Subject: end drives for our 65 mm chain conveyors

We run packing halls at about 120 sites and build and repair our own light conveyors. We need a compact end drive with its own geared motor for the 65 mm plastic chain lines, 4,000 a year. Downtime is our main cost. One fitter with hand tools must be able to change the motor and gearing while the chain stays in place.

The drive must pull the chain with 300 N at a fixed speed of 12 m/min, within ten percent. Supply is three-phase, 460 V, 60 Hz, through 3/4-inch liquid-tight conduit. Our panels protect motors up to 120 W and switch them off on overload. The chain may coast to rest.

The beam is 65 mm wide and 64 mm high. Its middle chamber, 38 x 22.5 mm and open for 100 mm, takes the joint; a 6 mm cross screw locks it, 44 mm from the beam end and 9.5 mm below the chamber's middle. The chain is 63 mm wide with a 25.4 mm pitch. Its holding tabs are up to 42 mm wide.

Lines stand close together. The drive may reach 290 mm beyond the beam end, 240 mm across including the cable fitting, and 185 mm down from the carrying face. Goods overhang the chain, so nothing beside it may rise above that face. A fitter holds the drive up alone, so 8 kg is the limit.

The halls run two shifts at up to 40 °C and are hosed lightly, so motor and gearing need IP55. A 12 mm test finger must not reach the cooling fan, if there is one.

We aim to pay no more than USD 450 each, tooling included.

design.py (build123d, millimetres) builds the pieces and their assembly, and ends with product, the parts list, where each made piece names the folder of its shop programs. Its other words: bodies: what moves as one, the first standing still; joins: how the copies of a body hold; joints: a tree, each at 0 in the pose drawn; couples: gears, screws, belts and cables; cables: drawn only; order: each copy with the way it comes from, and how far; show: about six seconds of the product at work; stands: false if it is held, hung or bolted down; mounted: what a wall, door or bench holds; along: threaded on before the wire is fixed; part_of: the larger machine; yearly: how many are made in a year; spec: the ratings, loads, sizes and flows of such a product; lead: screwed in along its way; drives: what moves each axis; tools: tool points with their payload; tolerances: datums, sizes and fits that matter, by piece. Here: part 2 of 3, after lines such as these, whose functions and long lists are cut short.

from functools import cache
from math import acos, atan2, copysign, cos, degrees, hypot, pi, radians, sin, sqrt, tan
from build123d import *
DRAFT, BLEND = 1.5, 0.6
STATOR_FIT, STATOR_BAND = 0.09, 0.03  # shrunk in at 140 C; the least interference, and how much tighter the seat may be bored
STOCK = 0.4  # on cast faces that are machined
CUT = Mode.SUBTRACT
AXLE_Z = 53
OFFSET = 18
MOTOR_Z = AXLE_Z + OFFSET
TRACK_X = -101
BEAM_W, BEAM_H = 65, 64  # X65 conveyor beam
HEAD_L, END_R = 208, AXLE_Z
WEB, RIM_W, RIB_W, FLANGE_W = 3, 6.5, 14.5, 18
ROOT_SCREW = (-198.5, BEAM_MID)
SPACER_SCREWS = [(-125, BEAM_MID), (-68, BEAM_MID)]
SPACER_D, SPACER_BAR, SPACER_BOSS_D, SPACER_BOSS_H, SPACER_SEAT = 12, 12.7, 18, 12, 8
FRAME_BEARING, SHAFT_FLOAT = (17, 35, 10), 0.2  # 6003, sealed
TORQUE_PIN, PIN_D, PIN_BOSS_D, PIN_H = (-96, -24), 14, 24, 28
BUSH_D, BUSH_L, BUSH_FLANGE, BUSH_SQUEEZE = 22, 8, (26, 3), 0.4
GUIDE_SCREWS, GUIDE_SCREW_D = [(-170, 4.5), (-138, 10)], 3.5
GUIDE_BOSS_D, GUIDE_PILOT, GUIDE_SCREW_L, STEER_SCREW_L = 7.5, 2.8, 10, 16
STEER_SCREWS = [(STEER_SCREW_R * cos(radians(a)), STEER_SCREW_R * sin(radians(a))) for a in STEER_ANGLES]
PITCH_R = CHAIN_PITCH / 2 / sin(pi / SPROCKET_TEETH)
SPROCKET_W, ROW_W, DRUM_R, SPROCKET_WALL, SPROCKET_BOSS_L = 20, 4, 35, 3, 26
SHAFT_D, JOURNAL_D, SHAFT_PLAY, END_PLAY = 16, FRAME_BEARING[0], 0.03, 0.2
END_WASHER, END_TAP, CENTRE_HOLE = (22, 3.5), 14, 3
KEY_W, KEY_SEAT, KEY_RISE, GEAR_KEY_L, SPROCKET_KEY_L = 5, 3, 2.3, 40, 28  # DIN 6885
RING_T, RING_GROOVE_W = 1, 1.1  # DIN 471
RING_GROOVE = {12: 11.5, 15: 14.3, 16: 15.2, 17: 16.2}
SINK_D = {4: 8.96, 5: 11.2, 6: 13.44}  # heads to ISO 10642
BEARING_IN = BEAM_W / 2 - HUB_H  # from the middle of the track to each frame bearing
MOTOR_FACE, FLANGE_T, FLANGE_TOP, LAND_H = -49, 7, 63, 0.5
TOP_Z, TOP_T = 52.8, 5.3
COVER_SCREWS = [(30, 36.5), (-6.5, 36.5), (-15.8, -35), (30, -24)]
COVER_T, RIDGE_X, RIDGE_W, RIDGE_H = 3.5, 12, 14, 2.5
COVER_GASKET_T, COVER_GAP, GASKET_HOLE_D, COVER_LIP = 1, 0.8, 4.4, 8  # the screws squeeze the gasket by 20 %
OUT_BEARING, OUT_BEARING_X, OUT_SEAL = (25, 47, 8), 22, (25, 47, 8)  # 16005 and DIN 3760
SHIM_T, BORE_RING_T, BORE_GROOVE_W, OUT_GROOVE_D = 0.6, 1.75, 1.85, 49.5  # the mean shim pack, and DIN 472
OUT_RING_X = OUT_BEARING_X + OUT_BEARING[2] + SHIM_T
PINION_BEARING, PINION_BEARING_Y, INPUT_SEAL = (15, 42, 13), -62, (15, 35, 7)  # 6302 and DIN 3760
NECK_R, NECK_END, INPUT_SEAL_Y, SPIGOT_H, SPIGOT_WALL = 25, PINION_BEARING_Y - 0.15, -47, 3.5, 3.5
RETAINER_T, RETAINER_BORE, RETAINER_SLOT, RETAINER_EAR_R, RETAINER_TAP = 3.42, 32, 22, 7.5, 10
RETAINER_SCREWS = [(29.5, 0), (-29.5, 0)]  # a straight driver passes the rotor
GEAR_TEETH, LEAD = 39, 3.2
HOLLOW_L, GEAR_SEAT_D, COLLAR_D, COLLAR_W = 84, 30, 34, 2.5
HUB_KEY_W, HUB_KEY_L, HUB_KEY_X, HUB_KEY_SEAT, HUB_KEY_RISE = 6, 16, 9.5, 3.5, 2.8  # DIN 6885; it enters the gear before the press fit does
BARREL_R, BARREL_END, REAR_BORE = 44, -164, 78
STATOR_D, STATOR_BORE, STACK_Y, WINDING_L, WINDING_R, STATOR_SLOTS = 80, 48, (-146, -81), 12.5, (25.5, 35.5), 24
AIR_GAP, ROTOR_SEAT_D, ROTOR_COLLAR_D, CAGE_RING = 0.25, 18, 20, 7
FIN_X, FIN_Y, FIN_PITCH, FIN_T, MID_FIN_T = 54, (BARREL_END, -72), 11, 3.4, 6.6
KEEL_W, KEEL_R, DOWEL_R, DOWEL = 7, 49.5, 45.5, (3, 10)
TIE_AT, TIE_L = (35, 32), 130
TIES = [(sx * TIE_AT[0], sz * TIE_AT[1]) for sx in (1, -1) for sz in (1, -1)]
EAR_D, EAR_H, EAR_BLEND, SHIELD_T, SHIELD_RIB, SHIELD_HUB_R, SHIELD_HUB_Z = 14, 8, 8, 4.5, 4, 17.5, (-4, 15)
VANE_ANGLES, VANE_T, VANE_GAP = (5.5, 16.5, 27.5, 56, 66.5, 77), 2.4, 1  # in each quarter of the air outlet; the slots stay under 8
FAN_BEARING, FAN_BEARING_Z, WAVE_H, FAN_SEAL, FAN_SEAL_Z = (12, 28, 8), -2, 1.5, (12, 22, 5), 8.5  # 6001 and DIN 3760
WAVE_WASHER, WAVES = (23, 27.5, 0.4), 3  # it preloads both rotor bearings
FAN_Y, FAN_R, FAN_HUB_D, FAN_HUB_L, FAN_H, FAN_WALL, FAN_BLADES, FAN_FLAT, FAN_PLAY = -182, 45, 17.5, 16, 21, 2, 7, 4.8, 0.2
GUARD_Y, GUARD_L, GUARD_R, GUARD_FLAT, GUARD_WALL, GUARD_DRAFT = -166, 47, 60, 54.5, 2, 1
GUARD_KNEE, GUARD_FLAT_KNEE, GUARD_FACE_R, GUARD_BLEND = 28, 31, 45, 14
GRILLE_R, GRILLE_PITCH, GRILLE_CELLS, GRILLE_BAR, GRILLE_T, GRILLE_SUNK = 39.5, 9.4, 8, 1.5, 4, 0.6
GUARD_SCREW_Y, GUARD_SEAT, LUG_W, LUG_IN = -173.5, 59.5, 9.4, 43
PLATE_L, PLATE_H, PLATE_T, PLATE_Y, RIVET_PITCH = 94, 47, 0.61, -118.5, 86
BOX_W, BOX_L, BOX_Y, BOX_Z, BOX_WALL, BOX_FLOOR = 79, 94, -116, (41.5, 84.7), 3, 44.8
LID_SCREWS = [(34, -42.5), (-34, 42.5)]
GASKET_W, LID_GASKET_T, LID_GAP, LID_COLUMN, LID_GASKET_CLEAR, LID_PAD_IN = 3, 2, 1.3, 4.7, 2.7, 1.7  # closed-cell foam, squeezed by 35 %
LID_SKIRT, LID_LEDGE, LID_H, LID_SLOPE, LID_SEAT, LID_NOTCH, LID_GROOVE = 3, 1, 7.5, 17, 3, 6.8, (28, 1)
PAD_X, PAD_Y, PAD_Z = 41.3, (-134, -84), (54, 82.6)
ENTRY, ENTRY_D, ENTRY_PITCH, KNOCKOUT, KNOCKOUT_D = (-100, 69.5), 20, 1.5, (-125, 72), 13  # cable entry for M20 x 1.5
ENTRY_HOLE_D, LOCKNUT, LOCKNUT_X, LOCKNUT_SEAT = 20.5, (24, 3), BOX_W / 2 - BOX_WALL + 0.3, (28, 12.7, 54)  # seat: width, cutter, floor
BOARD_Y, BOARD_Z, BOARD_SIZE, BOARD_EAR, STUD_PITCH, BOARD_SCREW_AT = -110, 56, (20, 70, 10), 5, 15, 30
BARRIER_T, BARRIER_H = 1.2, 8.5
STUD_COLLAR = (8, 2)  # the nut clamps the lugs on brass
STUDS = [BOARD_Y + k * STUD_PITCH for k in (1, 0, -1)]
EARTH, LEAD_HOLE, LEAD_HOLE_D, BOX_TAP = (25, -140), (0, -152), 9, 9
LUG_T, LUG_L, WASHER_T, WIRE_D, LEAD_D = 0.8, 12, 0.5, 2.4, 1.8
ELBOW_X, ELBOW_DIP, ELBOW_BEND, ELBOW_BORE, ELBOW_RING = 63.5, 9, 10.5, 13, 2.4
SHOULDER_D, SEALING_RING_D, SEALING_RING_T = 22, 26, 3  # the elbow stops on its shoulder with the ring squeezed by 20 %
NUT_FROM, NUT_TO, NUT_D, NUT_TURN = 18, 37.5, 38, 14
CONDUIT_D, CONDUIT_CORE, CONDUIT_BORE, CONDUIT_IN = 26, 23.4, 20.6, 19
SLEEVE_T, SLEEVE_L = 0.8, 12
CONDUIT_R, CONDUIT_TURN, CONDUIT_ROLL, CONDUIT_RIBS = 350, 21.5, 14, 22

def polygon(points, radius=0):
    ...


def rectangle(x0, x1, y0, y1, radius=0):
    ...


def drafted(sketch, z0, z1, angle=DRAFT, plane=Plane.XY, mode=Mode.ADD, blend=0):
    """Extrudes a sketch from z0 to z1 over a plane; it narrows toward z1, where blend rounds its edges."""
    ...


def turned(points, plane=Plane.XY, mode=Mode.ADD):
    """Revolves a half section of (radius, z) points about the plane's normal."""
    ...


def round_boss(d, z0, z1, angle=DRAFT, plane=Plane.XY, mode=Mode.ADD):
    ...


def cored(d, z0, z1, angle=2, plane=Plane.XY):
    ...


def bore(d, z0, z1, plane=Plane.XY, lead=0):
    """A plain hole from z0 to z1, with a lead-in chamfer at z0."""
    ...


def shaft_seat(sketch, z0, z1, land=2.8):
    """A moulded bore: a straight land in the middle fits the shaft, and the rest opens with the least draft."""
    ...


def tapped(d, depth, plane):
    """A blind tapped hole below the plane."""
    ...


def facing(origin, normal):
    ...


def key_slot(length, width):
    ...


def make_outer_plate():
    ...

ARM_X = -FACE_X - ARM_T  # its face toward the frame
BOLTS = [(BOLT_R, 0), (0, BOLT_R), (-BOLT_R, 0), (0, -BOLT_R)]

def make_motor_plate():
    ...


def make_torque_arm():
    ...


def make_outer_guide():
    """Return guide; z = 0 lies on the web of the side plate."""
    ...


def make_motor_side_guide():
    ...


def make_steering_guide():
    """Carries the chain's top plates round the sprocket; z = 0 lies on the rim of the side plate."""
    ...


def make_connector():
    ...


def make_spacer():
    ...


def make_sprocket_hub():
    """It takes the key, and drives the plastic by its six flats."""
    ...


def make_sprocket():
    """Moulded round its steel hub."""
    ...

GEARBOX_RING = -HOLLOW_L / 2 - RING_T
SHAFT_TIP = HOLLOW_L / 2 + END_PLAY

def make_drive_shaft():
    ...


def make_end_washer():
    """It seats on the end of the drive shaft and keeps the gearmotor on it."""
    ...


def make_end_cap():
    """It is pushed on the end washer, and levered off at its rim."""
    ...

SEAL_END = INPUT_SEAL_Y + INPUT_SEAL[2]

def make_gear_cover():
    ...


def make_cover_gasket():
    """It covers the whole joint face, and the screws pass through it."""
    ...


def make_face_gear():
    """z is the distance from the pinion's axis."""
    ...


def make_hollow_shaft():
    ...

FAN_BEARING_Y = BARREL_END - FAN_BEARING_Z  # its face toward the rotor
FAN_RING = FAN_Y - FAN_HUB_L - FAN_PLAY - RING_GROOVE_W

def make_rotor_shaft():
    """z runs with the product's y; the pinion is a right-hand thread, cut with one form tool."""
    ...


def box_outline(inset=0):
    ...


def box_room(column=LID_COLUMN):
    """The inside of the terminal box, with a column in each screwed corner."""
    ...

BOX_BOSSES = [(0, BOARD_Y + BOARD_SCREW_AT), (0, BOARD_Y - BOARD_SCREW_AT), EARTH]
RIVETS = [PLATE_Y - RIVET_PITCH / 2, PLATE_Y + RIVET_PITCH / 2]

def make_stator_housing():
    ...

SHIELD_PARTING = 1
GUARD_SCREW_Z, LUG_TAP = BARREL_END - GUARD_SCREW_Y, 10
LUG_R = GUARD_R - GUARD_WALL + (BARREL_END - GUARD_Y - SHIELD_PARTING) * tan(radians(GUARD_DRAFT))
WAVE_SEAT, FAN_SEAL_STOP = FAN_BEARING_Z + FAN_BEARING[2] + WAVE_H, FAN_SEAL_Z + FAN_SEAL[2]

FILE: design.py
def end_shield_casting():
    """z = 0 is the end of the stator housing; z points to the fan."""
    spigot, lug_top = REAR_BORE / 2 + STOCK, GUARD_SCREW_Z + LUG_W / 2
    with BuildPart() as shield:
        with BuildSketch() as disc:
            Circle(BARREL_R)
            with Locations(*TIES):
                Circle(EAR_D / 2)
            fillet(disc.vertices(), EAR_BLEND)
        drafted(disc.sketch, SHIELD_PARTING, EAR_H, 2)
        turned([(BARREL_R, SHIELD_PARTING), (BARREL_R - 0.1, -STOCK), (spigot + 0.1, -STOCK), (spigot, -SPIGOT_H), (spigot - SPIGOT_WALL, -SPIGOT_H), (spigot - SPIGOT_WALL - 0.4, SHIELD_PARTING)])
        round_boss(2 * SHIELD_HUB_R + 0.4, SHIELD_PARTING, SHIELD_HUB_Z[0], 2)
        turned([(0, EAR_H), (SHIELD_HUB_R + 0.1, EAR_H), (SHIELD_HUB_R, WAVE_SEAT + 3), (SHIELD_HUB_R - 3, SHIELD_HUB_Z[1]), (0, SHIELD_HUB_Z[1])])
        # pockets leave a rim, and a rib from each ear and each lug to the hub
        with BuildSketch() as pockets:
            Circle(BARREL_R - SHIELD_RIB)
            Circle(SHIELD_HUB_R + 0.3, mode=CUT)
            for x, y in [*TIES[:2], (0, 1)]:
                Rectangle(2 * BARREL_R, SHIELD_RIB, rotation=degrees(atan2(y, x)), mode=CUT)
            fillet(pockets.vertices(), 2.5)
        drafted(pockets.sketch, EAR_H, SHIELD_T, 3, mode=CUT, blend=BLEND)
        with Locations(*TIES):
            cored(5.7, EAR_H, SHIELD_PARTING)
        with BuildSketch() as lugs:
            Circle(LUG_R)
            Rectangle(LUG_W, 3 * GUARD_R, mode=Mode.INTERSECT)
            Rectangle(2 * LUG_W, 2 * LUG_IN - 2, mode=CUT)
        drafted(lugs.sketch, SHIELD_PARTING, lug_top, GUARD_DRAFT)
        # vanes split the air outlet into slots that no finger passes
        for angle in VANE_ANGLES:
            reach = min(GUARD_R - GUARD_WALL, (GUARD_FLAT - GUARD_WALL) / cos(radians(angle)) - 0.5) - VANE_GAP
            with Locations(*[Rot(0, 0, turn) for turn in (angle, 180 - angle, 180 + angle, -angle)]):
                drafted(rectangle(BARREL_R - 2, reach, -VANE_T / 2, VANE_T / 2, 0.8), SHIELD_PARTING, EAR_H - 0.5, 2)
        cored(FAN_BEARING[1] - 2 * STOCK, SHIELD_HUB_Z[0], WAVE_SEAT - STOCK)
        cored(FAN_SEAL[1] - 2 * STOCK, WAVE_SEAT - STOCK, FAN_SEAL_STOP - STOCK)
        cored(FAN_SEAL[0] + 4, FAN_SEAL_STOP - STOCK, SHIELD_HUB_Z[1])
    return shield.part


def make_end_shield():
    spigot = REAR_BORE / 2 - 0.02
    with BuildPart() as shield:
        add(end_shield_casting())
        turned([(spigot, 0), (BARREL_R + 1, 0), (BARREL_R + 1, -SPIGOT_H), (spigot - 0.5, -SPIGOT_H), (spigot, -SPIGOT_H + 0.5)], mode=CUT)
        bore(FAN_BEARING[1], SHIELD_HUB_Z[0], WAVE_SEAT, lead=0.5)
        bore(FAN_SEAL[1], WAVE_SEAT, FAN_SEAL_STOP, lead=0.3)
        for side in (1, -1):
            tapped(5, LUG_TAP, facing((0, side * (GUARD_R - GUARD_WALL), GUARD_SCREW_Z), (0, side, 0)))
    return shield.part


def make_fan():
    """Straight blades on a back disc; z points away from the motor."""
    with BuildPart() as fan:
        round_boss(2 * FAN_R, 0, FAN_WALL, 2)
        round_boss(FAN_HUB_D, 1, FAN_HUB_L, 1)
        with PolarLocations(0, FAN_BLADES):
            drafted(rectangle(FAN_HUB_D / 2 - 1.5, FAN_R - 0.5, -1, 1), 1, FAN_H, 1)
        turned([(0, FAN_HUB_L), (FAN_HUB_D / 2 + 3, FAN_HUB_L), (FAN_HUB_D / 2 + 9, FAN_H), (FAN_R - 5, FAN_H), (FAN_R + 1, FAN_H - 8), (FAN_R + 1, FAN_H + 1), (0, FAN_H + 1)], mode=CUT)
        with BuildSketch() as seat:
            Circle(FAN_BEARING[0] / 2 + 0.03)
            with Locations((0, FAN_FLAT + 0.03)):
                Rectangle(FAN_HUB_D, FAN_HUB_D, align=(Align.CENTER, Align.MIN), mode=CUT)
        shaft_seat(seat.sketch, 0, FAN_HUB_L)
    return fan.part


def guard_body(wall=0):
    """A round cowl with a flat on each side; with a wall, the room inside it."""
    lean = tan(radians(GUARD_DRAFT))
    end, face = GUARD_L - wall - (0.5 if wall else 0), GUARD_FACE_R - 0.4 * wall
    with BuildPart() as body:
        with BuildSketch(Plane.XZ) as section:
            knee = (GUARD_R - wall - GUARD_KNEE * lean, GUARD_KNEE - 0.35 * wall)
            Polygon((0, 0), (GUARD_R - wall, 0), knee, (face, end), (0, end), align=None)
            fillet(section.vertices().sort_by_distance((*knee, 0))[0], GUARD_BLEND - wall)
            fillet(section.vertices().sort_by_distance((face, end, 0))[0], 3.5 - wall)
        revolve(axis=Axis.Z)
        with BuildSketch(Plane.XZ) as plan:
            half = [(GUARD_FLAT - wall, 0), (GUARD_FLAT - wall - GUARD_FLAT_KNEE * lean, GUARD_FLAT_KNEE - 0.3 * wall), (face + 0.6, end + 1)]
            Polygon(*half, *[(-x, z) for x, z in half[::-1]], align=None)
            fillet(plan.vertices().group_by(Axis.Y)[1], 6 - wall)
        extrude(amount=GUARD_R + 1, both=True, mode=Mode.INTERSECT)
    return body.part


@cache
def make_fan_guard():
    """z = 0 is the open end."""
    screw, face = GUARD_Y - GUARD_SCREW_Y, GUARD_L - GRILLE_SUNK
    with BuildPart() as guard:
        add(guard_body())
        add(guard_body(GUARD_WALL), mode=CUT)
        round_boss(2 * GRILLE_R + 2.6, GUARD_L - 1, face - GRILLE_T, 2)
        cored(2 * GRILLE_R + 1.4, GUARD_L, face, 30)
        with BuildSketch() as cells:
            with GridLocations(GRILLE_PITCH, GRILLE_PITCH, GRILLE_CELLS, GRILLE_CELLS):
                Rectangle(GRILLE_PITCH - GRILLE_BAR, GRILLE_PITCH - GRILLE_BAR)
            Circle(GRILLE_R, mode=Mode.INTERSECT)
        drafted(Sketch([cell for cell in cells.faces() if cell.area > 10]), face, face - GRILLE_T, 2, mode=CUT)
        for side in (1, -1):
            seat = facing((0, side * GUARD_SEAT, screw), (0, side, 0))
            bore(11.5, 0, 2, seat)
            cored(5.6, 0, -GUARD_WALL - 1, 2, seat)
    return guard.part


def lid_gasket_outline():
    """It passes inside the two screws."""
    x, y = BOX_W / 2, BOX_L / 2
    cx, cy = LID_SCREWS[0][0] - LID_GASKET_CLEAR, -LID_SCREWS[0][1] - LID_GASKET_CLEAR
    return polygon([(-x, -y), (cx, -y), (cx, -cy), (x, -cy), (x, y), (-cx, y), (-cx, cy), (-x, cy)], 2.5)


def make_lid():
    """z = 0 lies on the gasket."""
    with BuildPart() as lid:
        drafted(box_outline(-2.3), -LID_SKIRT, LID_LEDGE, 2)
        drafted(box_outline(-1.7), LID_LEDGE, LID_H, LID_SLOPE)
        fillet(lid.edges().group_by(Axis.Z)[-1], 1)
        drafted(rectangle(-LID_GROOVE[0] / 2, LID_GROOVE[0] / 2, -BOX_L, BOX_L), LID_H, LID_H - LID_GROOVE[1], 20, mode=CUT)
        for x, y in LID_SCREWS:
            sx, sy = x / abs(x), y / abs(y)
            drafted(rectangle(x - sx * LID_NOTCH, x + sx * 20, y - sy * LID_NOTCH, y + sy * 20, 3), LID_H, LID_SEAT, 8, mode=CUT, blend=BLEND)
        drafted(box_outline(-0.7), -LID_SKIRT, 0, 3, mode=CUT)
        drafted(box_room(LID_NOTCH + 1.5), 0, LID_H - 3, 10, mode=CUT, blend=BLEND)
        # the screws draw it down on a pad in each of their corners
        with BuildSketch() as pads:
            with Locations(*[(x + copysign(LID_NOTCH - LID_PAD_IN, x), y + copysign(LID_NOTCH - LID_PAD_IN, y)) for x, y in LID_SCREWS]):
                Rectangle(2 * LID_NOTCH, 2 * LID_NOTCH)
            add(box_outline(-1.5), mode=Mode.INTERSECT)
        drafted(pads.sketch, 0, -LID_GAP, 3)
        with Locations(*LID_SCREWS):
            cored(5.8, -LID_GAP, LID_SEAT, 2)
    return lid.part


def make_lid_gasket():
    with BuildPart() as gasket:
        with BuildSketch():
            add(lid_gasket_outline())
            add(box_room(LID_GASKET_CLEAR + GASKET_W), mode=CUT)
        extrude(amount=LID_GASKET_T)
    return gasket.part


PLATE_HOLE_D, PLATE_CORNER = 2.2, 1


def make_rating_plate():
    with BuildPart() as plate:
        with BuildSketch():
            RectangleRounded(PLATE_L, PLATE_H, PLATE_CORNER)
            with GridLocations(RIVET_PITCH, 1, 2, 1):
                Circle(PLATE_HOLE_D / 2, mode=CUT)
        extrude(amount=PLATE_T)
    return plate.part


# ================= Bought parts

def make_ring(inner, outer, height):
    with BuildPart() as ring:
        turned([(inner / 2, 0), (outer / 2, 0), (outer / 2, height), (inner / 2, height)])
    return ring.part


def bearing_split(d, outside):
    return d + 0.32 * (outside - d)


def ball_track(d, outside, width, play=0):
    """The room that the balls run through."""
    return Solid.make_torus((d + outside) / 4, 0.14 * (outside - d) + play, Plane.XY.offset(width / 2))


def make_inner_ring(d, outside, width):
    with BuildPart() as ring:
        add(make_ring(d, bearing_split(d, outside), width))
        add(ball_track(d, outside, width, 0.03), mode=CUT)
    return ring.part


def make_outer_ring(d, outside, width):
    inner, r = bearing_split(d, outside) / 2 + 0.2, outside / 2
    with BuildPart() as ring:
        turned([(inner, 0), (r - 0.3, 0), (r, 0.3), (r, width - 0.3), (r - 0.3, width), (inner, width)])
        add(ball_track(d, outside, width))
    return ring.part


def make_bush():
    """z = 0 lies on the torque arm; it is drawn a little into the eye and the pin."""
    inner, outer, (flange, t) = (PIN_D - BUSH_SQUEEZE) / 2, (BUSH_D + BUSH_SQUEEZE) / 2, BUSH_FLANGE
    with BuildPart() as bush:
        turned([(inner + 1, -t), (flange / 2, -t), (flange / 2, 0), (outer, 0), (outer, BUSH_L - 1), (outer - 1, BUSH_L), (inner, BUSH_L), (inner, -t + 1)])
    return bush.part


def make_lip_seal(d, outside, width):
    """Open toward the oil at z = 0."""
    a, b = d / 2, outside / 2
    with BuildPart() as seal:
        turned([(b - 0.4, 0), (b, 0.6), (b, width), (a + 0.4, width), (a + 0.6, width * 0.55), (a - 0.1, width * 0.3), (a + 0.5, 0.6), (a + 1.7, 0.6),
                (a + 1.7, width - 1.4), (b - 1.4, width - 1.4), (b - 1.4, 0)])
    return seal.part


def make_shaft_ring(d):
    """DIN 471."""
    r = RING_GROOVE[d] / 2
    with BuildPart() as ring:
        with BuildSketch():
            with Locations((0, -0.45)):
                Circle(r + 1.7)
            with Locations((-2.2, r + 1.3), (2.2, r + 1.3)):
                Circle(1.7)
                Circle(0.8, mode=CUT)
            Circle(r, mode=CUT)
            Rectangle(1.2, d, align=(Align.CENTER, Align.MIN), mode=CUT)
        extrude(amount=RING_T)
    return ring.part


def make_bore_ring(groove, thickness):
    """DIN 472."""
    r = groove / 2
    with BuildPart() as ring:
        with BuildSketch():
            Circle(r)
            with Locations((0, r / 28)):
                Circle(0.85 * r, mode=CUT)
            with Locations((-0.3 * r, 0.8 * r), (0.3 * r, 0.8 * r)):
                Circle(0.125 * r)
                Circle(0.06 * r, mode=CUT)
            Rectangle(0.38 * r, groove, align=(Align.CENTER, Align.MIN), mode=CUT)
        extrude(amount=thickness)
    return ring.part


def make_wave_washer():
    """Drawn 0.2 higher than the gap that it presses in."""
    inner, outer, t = WAVE_WASHER
    swing, angles = (WAVE_H + 0.2 - t) / 2, [radians(a) for a in range(0, 360, 15)]
    with BuildPart() as washer:
        with BuildLine():
            rims = [Spline([(d / 2 * cos(a), d / 2 * sin(a), swing * (1 + cos(WAVES * a)) - 0.1) for a in angles], periodic=True) for d in (inner, outer)]
        extrude(Face.make_surface_from_curves(*rims), t, dir=(0, 0, 1))
    return washer.part


def make_key(width, length):
    """DIN 6885 A; it stands on y = 0 and lies along z."""
    with BuildPart() as key:
        drafted(key_slot(length, width), 0, width, 0, Plane((0, 0, 0), x_dir=(1, 0, 0), z_dir=(0, 1, 0)))
    return key.part


def hexagon(across_flats, rotation=0, radius=0):
    with BuildSketch() as sketch:
        RegularPolygon(across_flats / 2, 6, major_radius=False, rotation=rotation)
        if radius:
            fillet(sketch.vertices(), radius)
    return sketch.sketch


def shank(d, length):
    return [(0, -length), (0.38 * d, -length), (d / 2, -length + 0.12 * d)]


def make_cap_screw(d, length):
    head, key = {4: (7, 3), 5: (8.5, 4), 6: (10, 5)}[d]
    with BuildPart() as screw:
        turned([*shank(d, length), (d / 2, 0), (head / 2, 0), (head / 2, 0.9 * d), (head / 2 - 0.08 * d, d), (0, d)])
        drafted(hexagon(key), d, 0.45 * d, 0, mode=CUT)
    return screw.part


def make_countersunk_screw(d, length, head, key):
    with BuildPart() as screw:
        turned([*shank(d, length), (d / 2, (d - head) / 2), (head / 2, 0), (0, 0)])
        drafted(hexagon(key), 0, -0.44 * d, 0, mode=CUT)
    return screw.part


def make_button_screw(d=4, length=10, head=7.6, height=2.2):
    with BuildPart() as screw:
        with BuildSketch(Plane.XZ):
            with BuildLine():
                Polyline((0.2 * head, height), (0, height), *shank(d, length), (d / 2, 0), (head / 2, 0), (head / 2, 0.15 * height))
                RadiusArc((0.2 * head, height), (head / 2, 0.15 * height), 0.5 * head)
            make_face()
        revolve(axis=Axis.Z)
        if d > 2:
            drafted(hexagon(2.5), height, 0.7, 0, mode=CUT)
    return screw.part


def make_flange_screw(d=5, length=10):
    with BuildPart() as screw:
        drafted(hexagon(8), 1, 5, 0)
        turned([(0, 0), (5, 0), (5, 4.4), (3.9, 5), (3.1, 5), (2.8, 4.5), (0, 4.5)], mode=Mode.INTERSECT)
        turned([*shank(d, length), (d / 2, 0), (5.2, 0), (5.2, 0.7), (4, 1.2), (0, 1.2)])
    return screw.part


def make_terminal_nut():
    with BuildPart() as nut:
        drafted(hexagon(7), 0, 3.2, 0)
        turned([(2, 0), (3.5, 0), (4.2, 0.5), (4.2, 2.7), (3.5, 3.2), (2, 3.2)], mode=Mode.INTERSECT)
    return nut.part


def make_lock_washer():
    """DIN 6797 A, pressed flat."""
    with BuildPart() as washer:
        with BuildSketch():
            Circle(4)
            Circle(2.15, mode=CUT)
            with PolarLocations(4, 8):
                Rectangle(1.6, 1, mode=CUT)
        extrude(amount=WASHER_T)
    return washer.part


def make_dowel():
    d, length = DOWEL
    with BuildPart() as pin:
        turned([(0, 0), (d / 2 - 0.3, 0), (d / 2, 0.3), (d / 2, length - 0.3), (d / 2 - 0.3, length), (0, length)])
    return pin.part


STACK_L = STACK_Y[1] - STACK_Y[0]


def stator_slots():
    with BuildSketch() as sketch:
        with PolarLocations(STATOR_BORE / 2 + 6, STATOR_SLOTS):
            SlotOverall(9, 3.8)
    return sketch.sketch


def make_stator():
    with BuildPart() as stator:
        with BuildSketch():
            Circle(STATOR_D / 2)
            Circle(STATOR_BORE / 2, mode=CUT)
            add(stator_slots(), mode=CUT)
            with PolarLocations(STATOR_BORE / 2 + 0.8, STATOR_SLOTS):
                Rectangle(2.4, 1.6, mode=CUT)
        extrude(amount=STACK_L)
    return stator.part


def make_winding():
    with BuildPart() as winding:
        extrude(stator_slots(), STACK_L)
        with BuildSketch(Plane.XZ) as heads:
            for z0, z1 in ((-WINDING_L, 0), (STACK_L, STACK_L + WINDING_L)):
                add(rectangle(WINDING_R[0] - 0.5, WINDING_R[1], z0, z1))
            ends = heads.vertices().group_by(Axis.Y)
            fillet(ends[0] + ends[-1], 5)
        revolve(axis=Axis.Z)
    return winding.part


def make_rotor():
    """Laminations with a cast aluminium cage."""
    r, seat = STATOR_BORE / 2 - AIR_GAP, ROTOR_SEAT_D / 2
    with BuildPart() as rotor:
        turned([(seat, 0), (r - 8, 0), (r - 7.5, -CAGE_RING), (r - 1.2, -CAGE_RING), (r - 0.7, 0), (r, 0), (r, STACK_L), (r - 0.7, STACK_L),
                (r - 1.2, STACK_L + CAGE_RING), (r - 7.5, STACK_L + CAGE_RING), (r - 8, STACK_L), (seat + 0.5, STACK_L), (seat, STACK_L - 0.5)])
    return rotor.part


def make_terminal_board():
    w, length, h = BOARD_SIZE
    with BuildPart() as board:
        drafted(rectangle(-w / 2, w / 2, -length / 2, length / 2, 3), 0, BOARD_EAR, 0)
        drafted(rectangle(-w / 2, w / 2, -1.5 * STUD_PITCH, 1.5 * STUD_PITCH), 0, h, 0)
        # a barrier on each side of every stud shields the fixing screws and keeps the lugs from swinging
        with GridLocations(1, STUD_PITCH, 1, len(STUDS) + 1):
            Box(w, BARRIER_T, h + BARRIER_H, align=(Align.CENTER, Align.CENTER, Align.MIN))
        with GridLocations(1, 2 * BOARD_SCREW_AT, 1, 2):
            bore(4.5, 0, BOARD_EAR)
        with GridLocations(1, STUD_PITCH, 1, len(STUDS)):
            bore(4, h, h - 6)
            bore(STUD_COLLAR[0], h, h - STUD_COLLAR[1])
    return board.part


def make_terminal_stud():
    r, deep = STUD_COLLAR[0] / 2, STUD_COLLAR[1]
    with BuildPart() as stud:
        turned([(0, -6), (2, -6), (2, -deep), (r, -deep), (r, 0), (2, 0), (2, 7), (1.5, 7.5), (0, 7.5)])
    return stud.part


LUG_AXIS = 2.1


def make_ring_lug():
    """The barrel points to +x."""
    with BuildPart() as lug:
        with BuildSketch():
            Circle(4)
            add(rectangle(0, LUG_L - 5, -1.8, 1.8))
            Circle(2.15, mode=CUT)
        extrude(amount=LUG_T)
        barrel = Plane.YZ.shift_origin((0, 0, LUG_AXIS))
        round_boss(2 * LUG_AXIS - 0.2, LUG_L - 7, LUG_L, 0, barrel)
        bore(WIRE_D + 0.1, LUG_L, LUG_L - 6, barrel)
    return lug.part


def make_grommet():
    """z = 0 lies on the floor of the terminal box."""
    r, deep = LEAD_HOLE_D / 2, BOX_FLOOR - REAR_BORE / 2
    with BuildPart() as grommet:
        turned([(r - 2, 1.5), (r + 1.5, 1.5), (r + 1.5, 0), (r + 0.1, 0), (r + 0.1, -deep + 1.5), (r - 0.5, -deep + 0.5), (r - 2, -deep + 0.5)])
    return grommet.part


# The elbow's frame: z out of the box from the entry's face, x along the conduit
ELBOW_UP = ELBOW_X - PAD_X
OUTLET = Plane((0, 0, ELBOW_UP), x_dir=(0, 0, 1), z_dir=(1, 0, 0))
NUT_THREAD, ENTRY_THREAD_L = 33, 10


def make_elbow():
    """It is pushed through the wall, aimed, and drawn onto its shoulder by the locknut inside."""
    with BuildPart() as elbow:
        turned([(0, -ENTRY_THREAD_L), (ENTRY_D / 2 - 1, -ENTRY_THREAD_L), (ENTRY_D / 2, -ENTRY_THREAD_L + 1), (ENTRY_D / 2, 0), (SHOULDER_D / 2, 0), (SHOULDER_D / 2, ELBOW_RING), (0, ELBOW_RING)])
        drafted(hexagon(35, -ELBOW_DIP, 1.5), ELBOW_RING, ELBOW_RING + 5.5, 0)
        round_boss(24, ELBOW_RING + 5, ELBOW_UP, 0)
        with Locations((0, 0, ELBOW_UP)):
            Sphere(12)
        turned([(0, 0), (12, 0), (17, NUT_FROM - 6), (NUT_THREAD / 2, NUT_FROM - 1), (NUT_THREAD / 2, NUT_FROM + 9), (0, NUT_FROM + 9)], OUTLET)
        drafted(hexagon(NUT_D - 0.5, 30 - NUT_TURN, 3), NUT_FROM - 7, NUT_FROM - 0.5, 0, OUTLET)
        turned([(SHOULDER_D / 2, -2), (NUT_D, -2), (NUT_D, ELBOW_RING), (SHOULDER_D / 2, ELBOW_RING)], mode=CUT)
        turned([(NUT_THREAD / 2, NUT_FROM - 0.5), (NUT_D, NUT_FROM - 0.5), (NUT_D, NUT_TO), (NUT_THREAD / 2, NUT_TO)], OUTLET, CUT)
        with BuildLine() as way:
            FilletPolyline((0, 0, -ENTRY_THREAD_L), (0, 0, ELBOW_UP), (NUT_FROM + 10, 0, ELBOW_UP), radius=ELBOW_BEND)
        with BuildSketch(Plane.XY.offset(-ENTRY_THREAD_L)):
            Circle(ELBOW_BORE / 2 + 0.5)
        sweep(path=way.line, mode=CUT)
        bore(CONDUIT_D, NUT_FROM + 9, CONDUIT_IN - SLEEVE_T, OUTLET)
    return elbow.part


def make_locknut():
    with BuildPart() as nut:
        drafted(hexagon(LOCKNUT[0], 0, 1), 0, LOCKNUT[1], 0)
        bore(ENTRY_D, 0, LOCKNUT[1])
    return nut.part


def make_gland_nut():
    """z runs along the conduit, from the elbow's corner."""
    r = NUT_D / 2
    with BuildPart() as nut:
        turned([(0, NUT_FROM), (r - 0.7, NUT_FROM), (r - 0.7, NUT_TO - 4), (r - 1.5, NUT_TO - 1.5), (r - 3.3, NUT_TO), (0, NUT_TO)])
        with PolarLocations(0, 6, start_angle=30 - NUT_TURN):  # grip ribs
            drafted(polygon([(r - 2, NUT_FROM), (r + 1.3, NUT_FROM), (r + 1.3, NUT_TO - 6.5), (r - 2, NUT_TO - 2.5)]), -2.2, 2.2, 0, Plane.XZ)
        bore(NUT_THREAD, NUT_FROM, NUT_TO - 4)
        bore(CONDUIT_D + 3.5, NUT_TO - 4, NUT_TO)
    return nut.part


def make_ferrule():
    r = CONDUIT_D / 2
    with BuildPart() as ferrule:
        turned([(r, NUT_FROM + 9), (r + 3.2, NUT_FROM + 9), (r + 3.2, NUT_TO - 4), (r + 1.75, NUT_TO - 4), (r + 1.75, NUT_TO + 0.6), (r + 1, NUT_TO + 1.4), (r, NUT_TO + 1.4)])
    return ferrule.part


def make_earthing_sleeve():
    """It sits tight in the conduit's steel core, and the nut draws its flange onto the floor of the elbow."""
    r, rim, end = CONDUIT_BORE / 2 + 0.02, CONDUIT_D / 2, CONDUIT_IN + SLEEVE_L
    with BuildPart() as sleeve:
        turned([(r - SLEEVE_T, CONDUIT_IN - SLEEVE_T), (rim, CONDUIT_IN - SLEEVE_T), (rim, CONDUIT_IN), (r, CONDUIT_IN), (r, end - 1), (r - 0.4, end), (r - SLEEVE_T, end)])
    return sleeve.part


CONDUIT_BEND_AT = NUT_TO + 2


def conduit_station(share):
    """The place of a section along the bend; z runs along the conduit, which bends toward -x."""
    return Pos(-CONDUIT_R, 0, CONDUIT_BEND_AT) * Rot(0, -CONDUIT_TURN * share, 0) * Pos(CONDUIT_R, 0, 0)

def conduit_rod(d, ripple=0):
    steps = 3 * CONDUIT_RIBS if ripple else 0
    with BuildPart() as rod:
        round_boss(d, CONDUIT_IN, CONDUIT_BEND_AT, 0)
        if ripple:
            add(Solid.make_loft([conduit_station(k / steps) * Wire.make_circle(d / 2 - ripple * (k % 3 == 2)) for k in range(steps + 1)], ruled=True))
        else:
            add(Solid.revolve(conduit_station(0) * Face(Wire.make_circle(d / 2)), CONDUIT_TURN, Axis((-CONDUIT_R, 0, CONDUIT_BEND_AT), (0, -1, 0))))
    return rod.part


def make_conduit():
    """The plastic jacket shows the turns of the core."""
    with BuildPart() as jacket:
        add(conduit_rod(CONDUIT_D, 0.25))
        add(conduit_rod(CONDUIT_CORE), mode=CUT)
    return jacket.part


def make_conduit_core():
    with BuildPart() as core:
        add(conduit_rod(CONDUIT_CORE))
        add(conduit_rod(CONDUIT_BORE), mode=CUT)
    return core.part


# ================= Places

def on_axle(x, y=0, z=0, way=1):
    """z along the output axis (way: toward +x or -x), x along the track, at (y, z) from that axis."""
    return Plane((x, y, AXLE_Z + z), x_dir=(0, 1, 0), z_dir=(way, 0, 0)).location


def on_rotor(y, x=0, z=0):
    """z toward the gearbox, x upward."""
    return Plane((x, y, MOTOR_Z + z), x_dir=(0, 0, 1), z_dir=(0, 1, 0)).location


def on_tail(y, x=0, z=0):
    """z toward the fan, y upward."""
    return Plane((x, y, MOTOR_Z + z), x_dir=(1, 0, 0), z_dir=(0, -1, 0)).location


def in_box(x, y, z, turn=0):
    return Location((x, y, MOTOR_Z + z), (0, 0, turn))


OUTER_FACE, INNER_FACE = TRACK_X - BEAM_W / 2, TRACK_X + BEAM_W / 2
PLATE_FACES = [(OUTER_FACE, -1), (INNER_FACE, 1)]
COVER_Z = AXLE_Z + TOP_Z + COVER_GAP
LID_Z = BOX_Z[1] + LID_GAP
STUD_Z = BOARD_Z + BOARD_SIZE[2]
DIP = radians(ELBOW_DIP)
ELBOW_AT = Plane((PAD_X, ENTRY[0], MOTOR_Z + ENTRY[1]), x_dir=(0, -cos(DIP), -sin(DIP)), z_dir=(1, 0, 0)).location
NUT_AT = ELBOW_AT * OUTLET.location
CONDUIT_AT = NUT_AT * Rot(0, 0, CONDUIT_ROLL)

if __name__ == "__main__":
    frame_screw, retainer_screw = make_countersunk_screw(6, 20, SINK_D[6], 4), make_countersunk_screw(4, 12, SINK_D[4], 2.5)
    guide_screw, steer_screw = (make_countersunk_screw(GUIDE_SCREW_D, length, 2 * GUIDE_SCREW_D, 2) for length in (GUIDE_SCREW_L, STEER_SCREW_L))
    guard_screw, lid_screw, cover_screw, drive_screw = make_flange_screw(), make_flange_screw(5, 16), make_button_screw(), make_button_screw(2, 5, 3.8, 1.3)
    gearbox_screw, tie_screw, board_screw = make_cap_screw(6, 20), make_cap_screw(5, TIE_L), make_cap_screw(4, 12)
    spacer, steering_guide, ring_17, bore_ring = make_spacer(), make_steering_guide(), make_shaft_ring(JOURNAL_D), make_bore_ring(OUT_GROOVE_D, BORE_RING_T)
    frame_inner, frame_outer = make_inner_ring(*FRAME_BEARING), make_outer_ring(*FRAME_BEARING)
    out_inner, out_outer, out_seal = make_inner_ring(*OUT_BEARING), make_outer_ring(*OUT_BEARING), make_lip_seal(*OUT_SEAL)
    shim, stud, terminal_nut, lug = make_ring(37, OUT_BEARING[1] - 0.2, SHIM_T), make_terminal_stud(), make_terminal_nut(), make_ring_lug()
    lock_washer = make_lock_washer()
    assembly = Compound(children=[
        Pos(0, 0, AXLE_Z) * make_gear_housing(),  # Gear housing-1
        Pos(0, 0, COVER_Z - (COVER_GASKET_T + COVER_GAP) / 2) * make_cover_gasket(),  # Cover gasket-1
        Pos(0, 0, COVER_Z) * make_gear_cover(),  # Gear cover-1
        *[Pos(x, y, COVER_Z + COVER_T) * cover_screw for x, y in COVER_SCREWS],  # Cover screw
        on_axle(0) * make_face_gear(),  # Face gear-1
        on_axle(0) * make_hollow_shaft(),  # Hollow shaft-1
        on_axle(HUB_KEY_X, z=-GEAR_SEAT_D / 2 + HUB_KEY_SEAT) * Rot(0, 0, 180) * make_key(HUB_KEY_W, HUB_KEY_L),  # Face gear key-1
        *[on_axle(way * OUT_BEARING_X, way=way) * out_inner for way in (1, -1)],  # Output bearing inner ring
        *[on_axle(way * OUT_BEARING_X, way=way) * out_outer for way in (1, -1)],  # Output bearing outer ring
        *[on_axle(way * (OUT_BEARING_X + OUT_BEARING[2]), way=way) * shim for way in (1, -1)],  # Shim
        *[on_axle(way * OUT_RING_X, way=way) * bore_ring for way in (1, -1)],  # Output bearing circlip
        on_tail(NECK_END) * make_bearing_retainer(),  # Bearing retainer-1
        *[on_tail(NECK_END - RETAINER_T, x, z) * retainer_screw for x, z in RETAINER_SCREWS],  # Retainer screw
        *[on_axle(way * (OUT_RING_X + BORE_RING_T), way=way) * out_seal for way in (1, -1)],  # Output seal
        on_tail(SEAL_END) * make_lip_seal(*INPUT_SEAL),  # Input seal-1
        on_rotor(0) * make_rotor_shaft(),  # Rotor shaft-1
        on_rotor(STACK_Y[0]) * make_rotor(),  # Rotor-1
        on_rotor(PINION_BEARING_Y) * make_inner_ring(*PINION_BEARING),  # Pinion bearing inner ring-1
        on_rotor(PINION_BEARING_Y) * make_outer_ring(*PINION_BEARING),  # Pinion bearing outer ring-1
        on_rotor(PINION_BEARING_Y + PINION_BEARING[2]) * make_shaft_ring(PINION_BEARING[0]),  # Circlip 15-1
        on_tail(FAN_BEARING_Y) * make_inner_ring(*FAN_BEARING),  # Fan bearing inner ring-1
        on_tail(FAN_BEARING_Y) * make_outer_ring(*FAN_BEARING),  # Fan bearing outer ring-1
        on_tail(FAN_BEARING_Y - FAN_BEARING[2]) * make_wave_washer(),  # Wave washer-1
        Pos(0, 0, MOTOR_Z) * make_stator_housing(),  # Stator housing-1
        on_rotor(MOTOR_FACE - DOWEL[1] / 2, z=-DOWEL_R) * make_dowel(),  # Dowel-1
        on_rotor(STACK_Y[0]) * make_stator(),  # Stator-1
        on_rotor(STACK_Y[0]) * make_winding(),  # Stator winding-1
        on_tail(BARREL_END) * make_end_shield(),  # End shield-1
        on_tail(BARREL_END - FAN_SEAL_Z) * make_lip_seal(*FAN_SEAL),  # Fan seal-1
        *[on_tail(BARREL_END - EAR_H, x, z) * tie_screw for x, z in TIES],  # Tie screw
        on_tail(FAN_Y) * make_fan(),  # Fan-1
        on_tail(FAN_RING + RING_GROOVE_W) * Rot(0, 0, 180) * make_shaft_ring(12),  # Circlip 12-1
        on_tail(GUARD_Y) * make_fan_guard(),  # Fan guard-1
        *[facing((0, GUARD_SCREW_Y, MOTOR_Z + way * GUARD_SEAT), (0, 0, way)).location * guard_screw for way in (1, -1)],  # Flange screw
        in_box(0, BOX_Y, LID_Z - (LID_GASKET_T + LID_GAP) / 2) * make_lid_gasket(),  # Lid gasket-1
        in_box(0, BOX_Y, LID_Z) * make_lid(),  # Lid-1
        *[in_box(x, BOX_Y + y, LID_Z + LID_SEAT) * lid_screw for x, y in LID_SCREWS],  # Lid screw
        on_axle(FIN_X, PLATE_Y, OFFSET) * make_rating_plate(),  # Rating plate-1
        *[on_axle(FIN_X + PLATE_T, y, OFFSET) * drive_screw for y in RIVETS],  # Drive screw
        in_box(0, BOARD_Y, BOARD_Z) * make_terminal_board(),  # Terminal board-1
        *[in_box(0, y, STUD_Z) * stud for y in STUDS],  # Terminal stud
        *[in_box(x, y, BOARD_Z + BOARD_EAR) * board_screw for x, y in BOX_BOSSES[:2]],  # Board screw
        *[in_box(0, y, STUD_Z, 180) * lug for y in STUDS],  # Ring lug
        *[in_box(0, y, STUD_Z + LUG_T) * lug for y in STUDS],  # Ring lug
        in_box(*EARTH, BOARD_Z, 90) * lug,  # Ring lug-7
        *[in_box(0, y, STUD_Z + 2 * LUG_T) * lock_washer for y in STUDS],  # Lock washer
        in_box(*EARTH, BOARD_Z + LUG_T) * lock_washer,  # Lock washer-4
        *[in_box(0, y, STUD_Z + 2 * LUG_T + WASHER_T) * terminal_nut for y in STUDS],  # Terminal nut
        in_box(*EARTH, BOARD_Z + LUG_T + WASHER_T) * make_cap_screw(4, 8),  # Earth screw-1
        in_box(*LEAD_HOLE, BOX_FLOOR) * make_grommet(),  # Grommet-1
        ELBOW_AT * Pos(0, 0, (ELBOW_RING - SEALING_RING_T) / 2) * make_ring(SHOULDER_D, SEALING_RING_D, SEALING_RING_T),  # Sealing ring-1
        ELBOW_AT * make_elbow(),  # Elbow-1
        ELBOW_AT * Pos(0, 0, LOCKNUT_X - LOCKNUT[1] - PAD_X) * make_locknut(),  # Locknut-1
        NUT_AT * make_ferrule(),  # Ferrule-1
        NUT_AT * make_earthing_sleeve(),  # Earthing sleeve-1
        NUT_AT * make_gland_nut(),  # Gland nut-1
        CONDUIT_AT * make_conduit(),  # Conduit-1
        CONDUIT_AT * make_conduit_core(),  # Conduit core-1
        on_axle(0) * make_drive_shaft(),  # Drive shaft-1
        on_axle(0, z=SHAFT_D / 2 - KEY_SEAT) * make_key(KEY_W, GEAR_KEY_L),  # Gearbox key-1
        on_axle(GEARBOX_RING) * make_shaft_ring(16),  # Circlip 16-1
        on_axle(TRACK_X, z=JOURNAL_D / 2 - KEY_SEAT) * make_key(KEY_W, SPROCKET_KEY_L),  # Sprocket key-1
        on_axle(TRACK_X) * make_sprocket(),  # Sprocket-1
        on_axle(TRACK_X) * make_sprocket_hub(),  # Sprocket hub-1
        *[on_axle(TRACK_X + way * (BEARING_IN - RING_T), way=way) * ring_17 for way in (1, -1)],  # Circlip 17
        on_axle(SHAFT_TIP) * make_end_washer(),  # End washer-1
        on_axle(SHAFT_TIP + END_WASHER[1]) * make_countersunk_screw(5, 16, SINK_D[5], 3),  # End screw-1
        on_axle(SHAFT_TIP) * make_end_cap(),  # End cap-1
        *[on_axle(TRACK_X + way * BEARING_IN, way=way) * frame_inner for way in (1, -1)],  # Frame bearing inner ring
        *[on_axle(TRACK_X + way * BEARING_IN, way=way) * frame_outer for way in (1, -1)],  # Frame bearing outer ring
        on_axle(INNER_FACE) * make_motor_plate(),  # Motor side plate-1
        on_axle(OUTER_FACE) * make_outer_plate(),  # Outer side plate-1
        on_axle(ARM_X) * make_torque_arm(),  # Torque arm-1
        on_axle(ARM_X, *TORQUE_PIN) * make_bush(),  # Torque arm bush-1
        *[on_axle(ARM_X, y, z, -1) * gearbox_screw for y, z in BOLTS],  # Gearbox screw
        on_axle(INNER_FACE - WEB) * make_motor_side_guide(),  # Motor side return guide-1
        on_axle(OUTER_FACE + WEB) * make_outer_guide(),  # Outer return guide-1
        *[on_axle(x - way * RIM_W, way=-way) * steering_guide for x, way in PLATE_FACES],  # Steering guide
        *[on_axle(x, y, z, way) * guide_screw for x, way in PLATE_FACES for y, z in GUIDE_SCREWS],  # Guide screw
        *[on_axle(x, y, z, way) * steer_screw for x, way in PLATE_FACES for y, z in STEER_SCREWS],  # Steering guide screw
        Pos(TRACK_X, -HEAD_L, BEAM_H / 2) * make_connector(),  # Connector-1
        *[on_axle(OUTER_FACE + SPACER_SEAT, y, z) * spacer for y, z in SPACER_SCREWS],  # Spacer
        *[on_axle(x, y, z, way) * frame_screw for x, way in PLATE_FACES for y, z in [ROOT_SCREW, *SPACER_SCREWS]],  # Frame screw
    ])


# ================= Product

PAINT, FRAME_GREY = "#59656b paint", "#6f6d69 paint"
A380 = "aluminium A380"
X, Y, Z = [1, 0, 0], [0, 1, 0], [0, 0, 1]
BACK_X, BACK_Y, DOWN = [-1, 0, 0], [0, -1, 0], [0, 0, -1]


def made(folder, material, finish):
    return {"folder": folder, "material": material, "finish": finish}


def bought(name, material, finish, grams, **more):
    return {"bought": name, "material": material, "finish": finish, "grams": grams, **more}


def thread(d, pitch, start, end, male=True):
    return {"male": male, "d": d, "pitch": pitch, "from": start, "to": end}


def plastics_screw(length, grams):
    return bought(f"countersunk thread-forming screw for plastics {GUIDE_SCREW_D}x{length}", "bolt steel 23MnB4", "zinc steel", grams,
                  threads=[thread(GUIDE_SCREW_D, -1.6, [0, 0, -GUIDE_SCREW_D / 2], [0, 0, -length])])


def copies(name, *numbers):
    return [f"{name}-{n}" for n in numbers]


def put(names, way, travel):
    return {"put": [names] if isinstance(names, str) else names, "from": way, "travel": travel}


def spot(place, x=0, y=0, z=0):
    return [round(v, 2) for v in (place * Pos(x, y, z)).position]


def heading(place):
    return [round(b - a, 2) for a, b in zip(spot(place), spot(place, z=1))]


def wire(d, colour, points):
    return {"d": d, "finish": colour + " rubber", "through": [["frame", at, way] for at, way in points]}


def supply_wire(colour, y, z, inside):
    """From the cut end of the conduit through the elbow; (y, z) is its place in the bundle."""
    back = [-v for v in heading(NUT_AT)]
    run = [(spot(s := CONDUIT_AT * conduit_station(share) * Rot(0, 0, -CONDUIT_ROLL), z, -y, out), [-v for v in heading(s)]) for share, out in ((1, 4), (0.5, 0), (0, 0))]
    bend = [(spot(ELBOW_AT, ELBOW_BEND, y, ELBOW_UP + z), back), (spot(ELBOW_AT, -z, y, ELBOW_UP - ELBOW_BEND), BACK_X), (spot(ELBOW_AT, -z, y, -ENTRY_THREAD_L - 0.5), BACK_X)]
    return wire(WIRE_D, colour, run + bend + inside)


def motor_lead(colour, y, side, dx, dy):
    """From a stud round the board and through the grommet to the winding head."""
    level, (hx, hy) = MOTOR_Z + STUD_Z + LUG_AXIS, LEAD_HOLE
    return wire(LEAD_D, colour, [([-LUG_L + 4, y, level], BACK_X), ([-LUG_L - 1, y, level], BACK_X), ([-side, y - 8, level], BACK_Y), ([-side, hy + 2 * dy + 9, level], BACK_Y),
                                 ([-side + 8, hy + 2 * dy, level], X), ([hx + dx, hy + dy, level - 12], DOWN), ([hx + dx, hy + dy, MOTOR_Z + WINDING_R[1]], DOWN)])


def to_stud(y):
    level = MOTOR_Z + STUD_Z + LUG_T + LUG_AXIS
    return [([LUG_L + 0.5, y, level], BACK_X), ([LUG_L - 4, y, level], BACK_X)]


def along_board(x, z):
    return [x, BOARD_Y - 2, MOTOR_Z + z], BACK_Y


EARTH_LEVEL = MOTOR_Z + BOARD_Z + LUG_AXIS
OUTLET_WAY, OUTPUT_SIDES = heading(NUT_AT), [(1, X), (2, BACK_X)]
BEARING_6302, BEARING_16005 = "ball bearing 6302-2Z C3 15x42x13", "ball bearing 16005 C3 25x47x8"
BEARING_6001, BEARING_6003 = "ball bearing 6001-2Z C3 12x28x8", "ball bearing 6003-2RS 17x35x10"
MOTOR = "frameless three-phase induction motor, 4 poles, 460 V 60 Hz 120 W 0.4 A 1640 rpm 0.70 N m, wound stator 80x48x65 and cage rotor"
BOARD = "motor terminal board, 3 brass studs M4, 600 V 10 A"
CONDUIT = "liquid-tight flexible steel conduit 3/4 inch with PVC jacket"
CIRCLIP = {"material": "spring steel", "finish": "blackened steel", "flexible": True}

product = {
    "name": "Compact conveyor end drive with geared motor",
    "yearly": 4000,
    "part_of": "65 mm plastic chain conveyor",
    "stands": False,
    "mounted": ["Connector-1"],  # it is screwed into the beam, whose end the side plates bear on
    "pieces": {
        "Gear housing": made("gear_housing", A380, PAINT),
        "Gear cover": made("gear_cover", A380, PAINT),
        "Cover gasket": made("cover_gasket", "cork", "#4a4642 rubber"),  # NBR-bonded cork
        "Bearing retainer": made("bearing_retainer", "mild steel S235", "zinc steel"),
        "Face gear": made("face_gear", "sintered steel", "steel"),
        "Hollow shaft": made("hollow_shaft", "steel C45", "steel"),
        "Rotor shaft": made("rotor_shaft", "case-hardening steel 16MnCr5", "steel"),
        "Stator housing": made("stator_housing", A380, PAINT),
        "End shield": made("end_shield", A380, PAINT),
        "Fan": made("fan", "PA6-GF30", "black plastic"),
        "Fan guard": made("fan_guard", "PA6-GF30", "#59656b plastic"),
        "Lid": made("lid", A380, PAINT),
        "Lid gasket": made("lid_gasket", "foam", "black rubber"),
        "Rating plate": made("rating_plate", "aluminium 5052-H32", "aluminium"),
        "Drive shaft": made("drive_shaft", "steel C45", "steel"),
        "Sprocket": made("sprocket", "PA6-GF30", "#e6dfc8 plastic"),
        "Sprocket hub": made("sprocket_hub", "free-cutting steel 11SMnPb30", "zinc steel"),
        "End washer": made("end_washer", "free-cutting steel 11SMnPb30", "zinc steel"),
        "End cap": made("end_cap", "aluminium 6061-T6", "aluminium"),
        "Torque arm": made("torque_arm", "aluminium 5052-H32", "aluminium"),
        "Motor side plate": made("motor_plate", A380, FRAME_GREY),
        "Outer side plate": made("outer_plate", A380, FRAME_GREY),
        "Motor side return guide": made("motor_side_guide", "PA6", "black plastic"),
        "Outer return guide": made("outer_guide", "PA6", "black plastic"),
        "Steering guide": made("steering_guide", "PA6", "black plastic"),
        "Connector": made("connector", A380, "aluminium"),
        "Spacer": made("spacer", "aluminium 6061-T6", "aluminium"),
        "Stator": bought(MOTOR, "electrical steel M400-50A", "steel", 1240),
        "Stator winding": bought(MOTOR, "copper", "copper", 530),
        "Rotor": bought(MOTOR, "electrical steel M400-50A", "aluminium", 700),
        "Output bearing inner ring": bought(BEARING_16005, "bearing steel 100Cr6", "steel", 20),
        "Output bearing outer ring": bought(BEARING_16005, "bearing steel 100Cr6", "steel", 38),
        "Pinion bearing inner ring": bought(BEARING_6302, "bearing steel 100Cr6", "steel", 24),
        "Pinion bearing outer ring": bought(BEARING_6302, "bearing steel 100Cr6", "steel", 58),
        "Fan bearing inner ring": bought(BEARING_6001, "bearing steel 100Cr6", "steel", 7),
        "Fan bearing outer ring": bought(BEARING_6001, "bearing steel 100Cr6", "steel", 15),
        "Frame bearing inner ring": bought(BEARING_6003, "bearing steel 100Cr6", "steel", 12),
        "Frame bearing outer ring": bought(BEARING_6003, "bearing steel 100Cr6", "steel", 27),
        "Torque arm bush": bought("flanged rubber bush 14x22x8, NBR 70 Shore A", "rubber NBR", "black rubber", 4),
        "Output seal": bought("radial lip seal DIN 3760 25x47x8 NBR", "rubber NBR", "#3c3e40 rubber", 13),
        "Input seal": bought("radial lip seal DIN 3760 15x35x7 NBR", "rubber NBR", "black rubber", 8),
        "Fan seal": bought("radial lip seal DIN 3760 12x22x5 NBR", "rubber NBR", "black rubber", 3),
        "Shim": bought("pack of shim rings DIN 988 37x47, picked from 0.1 to 1.1 thick", "spring steel", "steel", 3),
        "Output bearing circlip": {"bought": "circlip DIN 472 47x1.75", "grams": 6.1, **CIRCLIP},
        "Circlip 12": {"bought": "circlip DIN 471 12x1", "grams": 0.5, **CIRCLIP},
        "Circlip 15": {"bought": "circlip DIN 471 15x1", "grams": 0.7, **CIRCLIP},
        "Circlip 16": {"bought": "circlip DIN 471 16x1", "grams": 0.7, **CIRCLIP},
        "Circlip 17": {"bought": "circlip DIN 471 17x1", "grams": 0.8, **CIRCLIP},
        "Wave washer": bought("bearing preload wave washer 23x27.5x0.4, 3 waves, free height 2.5, 65 N at 1.5", "spring steel", "blackened steel", 0.6, flexible=True),
        "Face gear key": bought("parallel key DIN 6885 A 6x6x16", "steel C45", "steel", 4),
        "Gearbox key": bought("parallel key DIN 6885 A 5x5x40", "steel C45", "steel", 8),
        "Sprocket key": bought("parallel key DIN 6885 A 5x5x28", "steel C45", "steel", 5),
        "Dowel": {"bought": "ISO2338 3x10"},
        "Cover screw": {"bought": "ISO7380 M4x10", "finish": PAINT},
        "Tie screw": bought("motor tie bolt M5x130 with hexagon socket head, 8.8", "bolt steel 23MnB4", "zinc steel", 21, threads=[thread(5, 0.8, [0, 0, 22 - TIE_L], [0, 0, -TIE_L])]),
        "Gearbox screw": {"bought": "ISO4762 M6x20"},
        "Board screw": {"bought": "ISO4762 M4x12"},
        "Earth screw": {"bought": "ISO4762 M4x8"},
        "Frame screw": {"bought": "ISO10642 M6x20", "finish": "zinc steel"},
        "Retainer screw": {"bought": "ISO10642 M4x12"},
        "End screw": {"bought": "ISO10642 M5x16", "finish": "zinc steel"},
        "Terminal nut": {"bought": "ISO4032 M4", "finish": "brass"},
        "Lock washer": bought("toothed lock washer DIN 6797 A 4.3x8x0.5", "spring steel", "zinc steel", 0.1),
        "Flange screw": bought("hexagon flange screw DIN 6921 M5x10", "bolt steel 23MnB4", "zinc steel", 3.5, threads=[thread(5, 0.8, [0, 0, 0], [0, 0, -10])]),
        "Lid screw": bought("serrated hexagon flange screw DIN 6921 M5x16", "bolt steel 23MnB4", "zinc steel", 4.3, threads=[thread(5, 0.8, [0, 0, 0], [0, 0, -16])]),
        "Guide screw": plastics_screw(GUIDE_SCREW_L, 0.8),
        "Steering guide screw": plastics_screw(STEER_SCREW_L, 1.2),
        "Drive screw": bought("round head drive screw type U 2x5", "stainless steel 304", "steel", 0.2, threads=[thread(2, -0.8, [0, 0, 0], [0, 0, -5])]),
        "Terminal board": bought(BOARD, "bakelite", "#7a2f26 plastic", 18),
        "Terminal stud": bought(BOARD, "brass C360", "brass", 1.5, threads=[thread(4, 0.7, [0, 0, 0], [0, 0, 7.5])]),
        "Ring lug": bought("crimp ring terminal DIN 46234 4-2.5, 10 A", "copper", "zinc steel", 0.7),
        "Grommet": bought("rubber grommet for a 9 mm hole, bore 5", "rubber NBR", "black rubber", 0.5),
        "Sealing ring": bought("sealing ring for M20 conduit fittings 22x26x3", "rubber NBR", "#b59a1e rubber", 1),
        "Elbow": bought("liquid-tight 90 degree conduit connector, 3/4 inch to M20x1.5", "cast iron", "chrome", 170,
                        threads=[thread(ENTRY_D, ENTRY_PITCH, [0, 0, 0], [0, 0, -ENTRY_THREAD_L]),
                                 thread(NUT_THREAD, 1.5, [NUT_FROM, 0, ELBOW_UP], [NUT_FROM + 9, 0, ELBOW_UP])]),
        "Locknut": bought("serrated earthing locknut M20x1.5", "mild steel S235", "zinc steel", 4, threads=[thread(ENTRY_D, ENTRY_PITCH, [0, 0, 0], [0, 0, LOCKNUT[1]], False)]),
        "Gland nut": bought("gland nut of a 3/4 inch liquid-tight connector", "mild steel S235", "chrome", 55, threads=[thread(NUT_THREAD, 1.5, [0, 0, NUT_FROM], [0, 0, NUT_TO - 4], False)]),
        "Ferrule": bought("sealing ferrule of a 3/4 inch liquid-tight connector", "PA6", "#1c3a8c plastic", 3),
        "Earthing sleeve": bought("earthing sleeve of a 3/4 inch liquid-tight connector", "mild steel S235", "zinc steel", 6),
        "Conduit": bought(CONDUIT, "PVC", "#8b8a87 plastic", 20),
        "Conduit core": bought(CONDUIT, "galvanised steel DX51D", "zinc steel", 60),
    },
    "bodies": {
        "frame": ["Gear housing-1"],
        "output": ["Hollow shaft-1", "Face gear-1", "Face gear key-1", "Drive shaft-1", "Gearbox key-1", "Sprocket key-1", "Sprocket-1", "Sprocket hub-1", "Circlip 16-1",
                   "End washer-1", "End screw-1", "End cap-1", *copies("Circlip 17", 1, 2), *copies("Output bearing inner ring", 1, 2), *copies("Frame bearing inner ring", 1, 2)],
        "rotor": ["Rotor shaft-1", "Rotor-1", "Fan-1", "Circlip 12-1", "Circlip 15-1", "Pinion bearing inner ring-1", "Fan bearing inner ring-1"],
    },
    "joins": [["Sprocket-1", "Sprocket hub-1", "overmould"]] + [[a, b, "press"] for a, b in [
        ("Face gear-1", "Hollow shaft-1"), ("Rotor-1", "Rotor shaft-1"), ("Stator-1", "Stator housing-1"), ("Dowel-1", "Gear housing-1"),
        ("Pinion bearing inner ring-1", "Rotor shaft-1"), ("Fan bearing inner ring-1", "Rotor shaft-1"),
        *[pair for n in (1, 2) for pair in ((f"Output bearing inner ring-{n}", "Hollow shaft-1"), (f"Output seal-{n}", "Gear housing-1"), (f"Frame bearing inner ring-{n}", "Drive shaft-1"))],
        ("End cap-1", "End washer-1"), ("Torque arm bush-1", "Torque arm-1"), ("Torque arm bush-1", "Motor side plate-1"),
        ("Input seal-1", "Gear housing-1"), ("Fan seal-1", "End shield-1"), ("Grommet-1", "Stator housing-1"), ("Ferrule-1", "Conduit-1"), ("Earthing sleeve-1", "Conduit core-1")]],
    # Only its shrink fit keeps the stator from turning, so the seat is never bored over its drawn size
    "tolerances": {"Stator housing": {"features": [{"at": [(STATOR_D - STATOR_FIT) / 2, sum(STACK_Y) / 2, 0], "size": [-STATOR_BAND, 0]}]}},
    "joints": [
        {"name": "sprocket", "type": "hinge", "on": "frame", "moves": "output", "at": [0, 0, AXLE_Z], "axis": X},
        {"name": "rotor", "type": "hinge", "on": "frame", "moves": "rotor", "at": [0, STACK_Y[1], MOTOR_Z], "axis": Y},
    ],
    "couples": [{"follows": "rotor", "drive": "sprocket", "ratio": GEAR_TEETH, "between": ["Rotor shaft-1", "Face gear-1"]}],
    # (0.70 N m - 0.05 for fan, seals and bearings) x 39 x 0.56 (the mesh at a friction of 0.08; 0.66 at 0.05) - 0.5 for the output's seals and bearings = 13.7 N m.
    # The peak is the gearbox's limit; 1640 rpm / 39 = 42 rpm moves the chain at 11.7 m/min
    "drives": [{"joint": "sprocket", "by": ["Stator-1", "Rotor-1"], "rated": 13.5, "peak": 25, "speed": 252, "brake": False}],
    "tools": [{"on": "Sprocket-1", "at": [TRACK_X + SPROCKET_W / 2 - ROW_W / 2, 0, AXLE_Z + round(PITCH_R, 1)], "payload_kg": 30}],
    # One rail: 3 x 460 V, 60 Hz, 0.4 A (1.5 A starting) from the site's cabinet, which holds the isolator, the motor protection switch and the
    # contactor that the emergency stop opens. L1, L2 and L3 (1.5 mm2) run through conduit and elbow to the three studs, and PE to the earth screw.
    # Three leads (1 mm2) join the studs to the winding, whose star point lies inside it. There is no brake, encoder, sensor or board; the fan is on the rotor.
    "cables": [
        supply_wire("black", 1.6, 1.6, to_stud(STUDS[0])),
        supply_wire("brown", -1.6, 1.6, to_stud(STUDS[1])),
        supply_wire("grey", 1.6, -1.6, [along_board(20.5, 67.5), *to_stud(STUDS[2])]),
        supply_wire("green", -1.6, -1.6, [along_board(23.5, 70.5), ([EARTH[0], EARTH[1] + LUG_L + 1, EARTH_LEVEL], BACK_Y), ([EARTH[0], EARTH[1] + LUG_L - 4, EARTH_LEVEL], BACK_Y)]),
        motor_lead("black", STUDS[0], 28, 1, -1.3),
        motor_lead("red", STUDS[1], 25, -1.4, 0),
        motor_lead("white", STUDS[2], 22, 1, 1.3),
    ],
    # Screws get medium thread lock: 2 N m on the tie and retainer screws, 1.5 on the cover and the board, 1 on the guard, 4 on the end screw, 5 on the M6.
    # What carries the earth gets none: toothed washers lock the earth screw and the terminal nuts, and the serrated lid screws (2.5 N m) bite through to the lid's metal.
    "order": [
        {"put": ["Gear housing-1"]},
        put("Face gear-1", Z, 100),  # a sleeve through the far bore backs its web while the shaft is pressed in; the pinion comes later
        {"group": "hollow shaft", "steps": [{"put": ["Hollow shaft-1"]}, put("Face gear key-1", DOWN, 15)]},
        put("@hollow shaft", X, 95),
        # each bearing is pressed onto its shoulder with the far end of the shaft backed
        *[put([f"Output bearing inner ring-{n}", f"Output bearing outer ring-{n}"], way, 30) for n, way in OUTPUT_SIDES],
        put(["Input seal-1", "Dowel-1"], BACK_Y, 40),
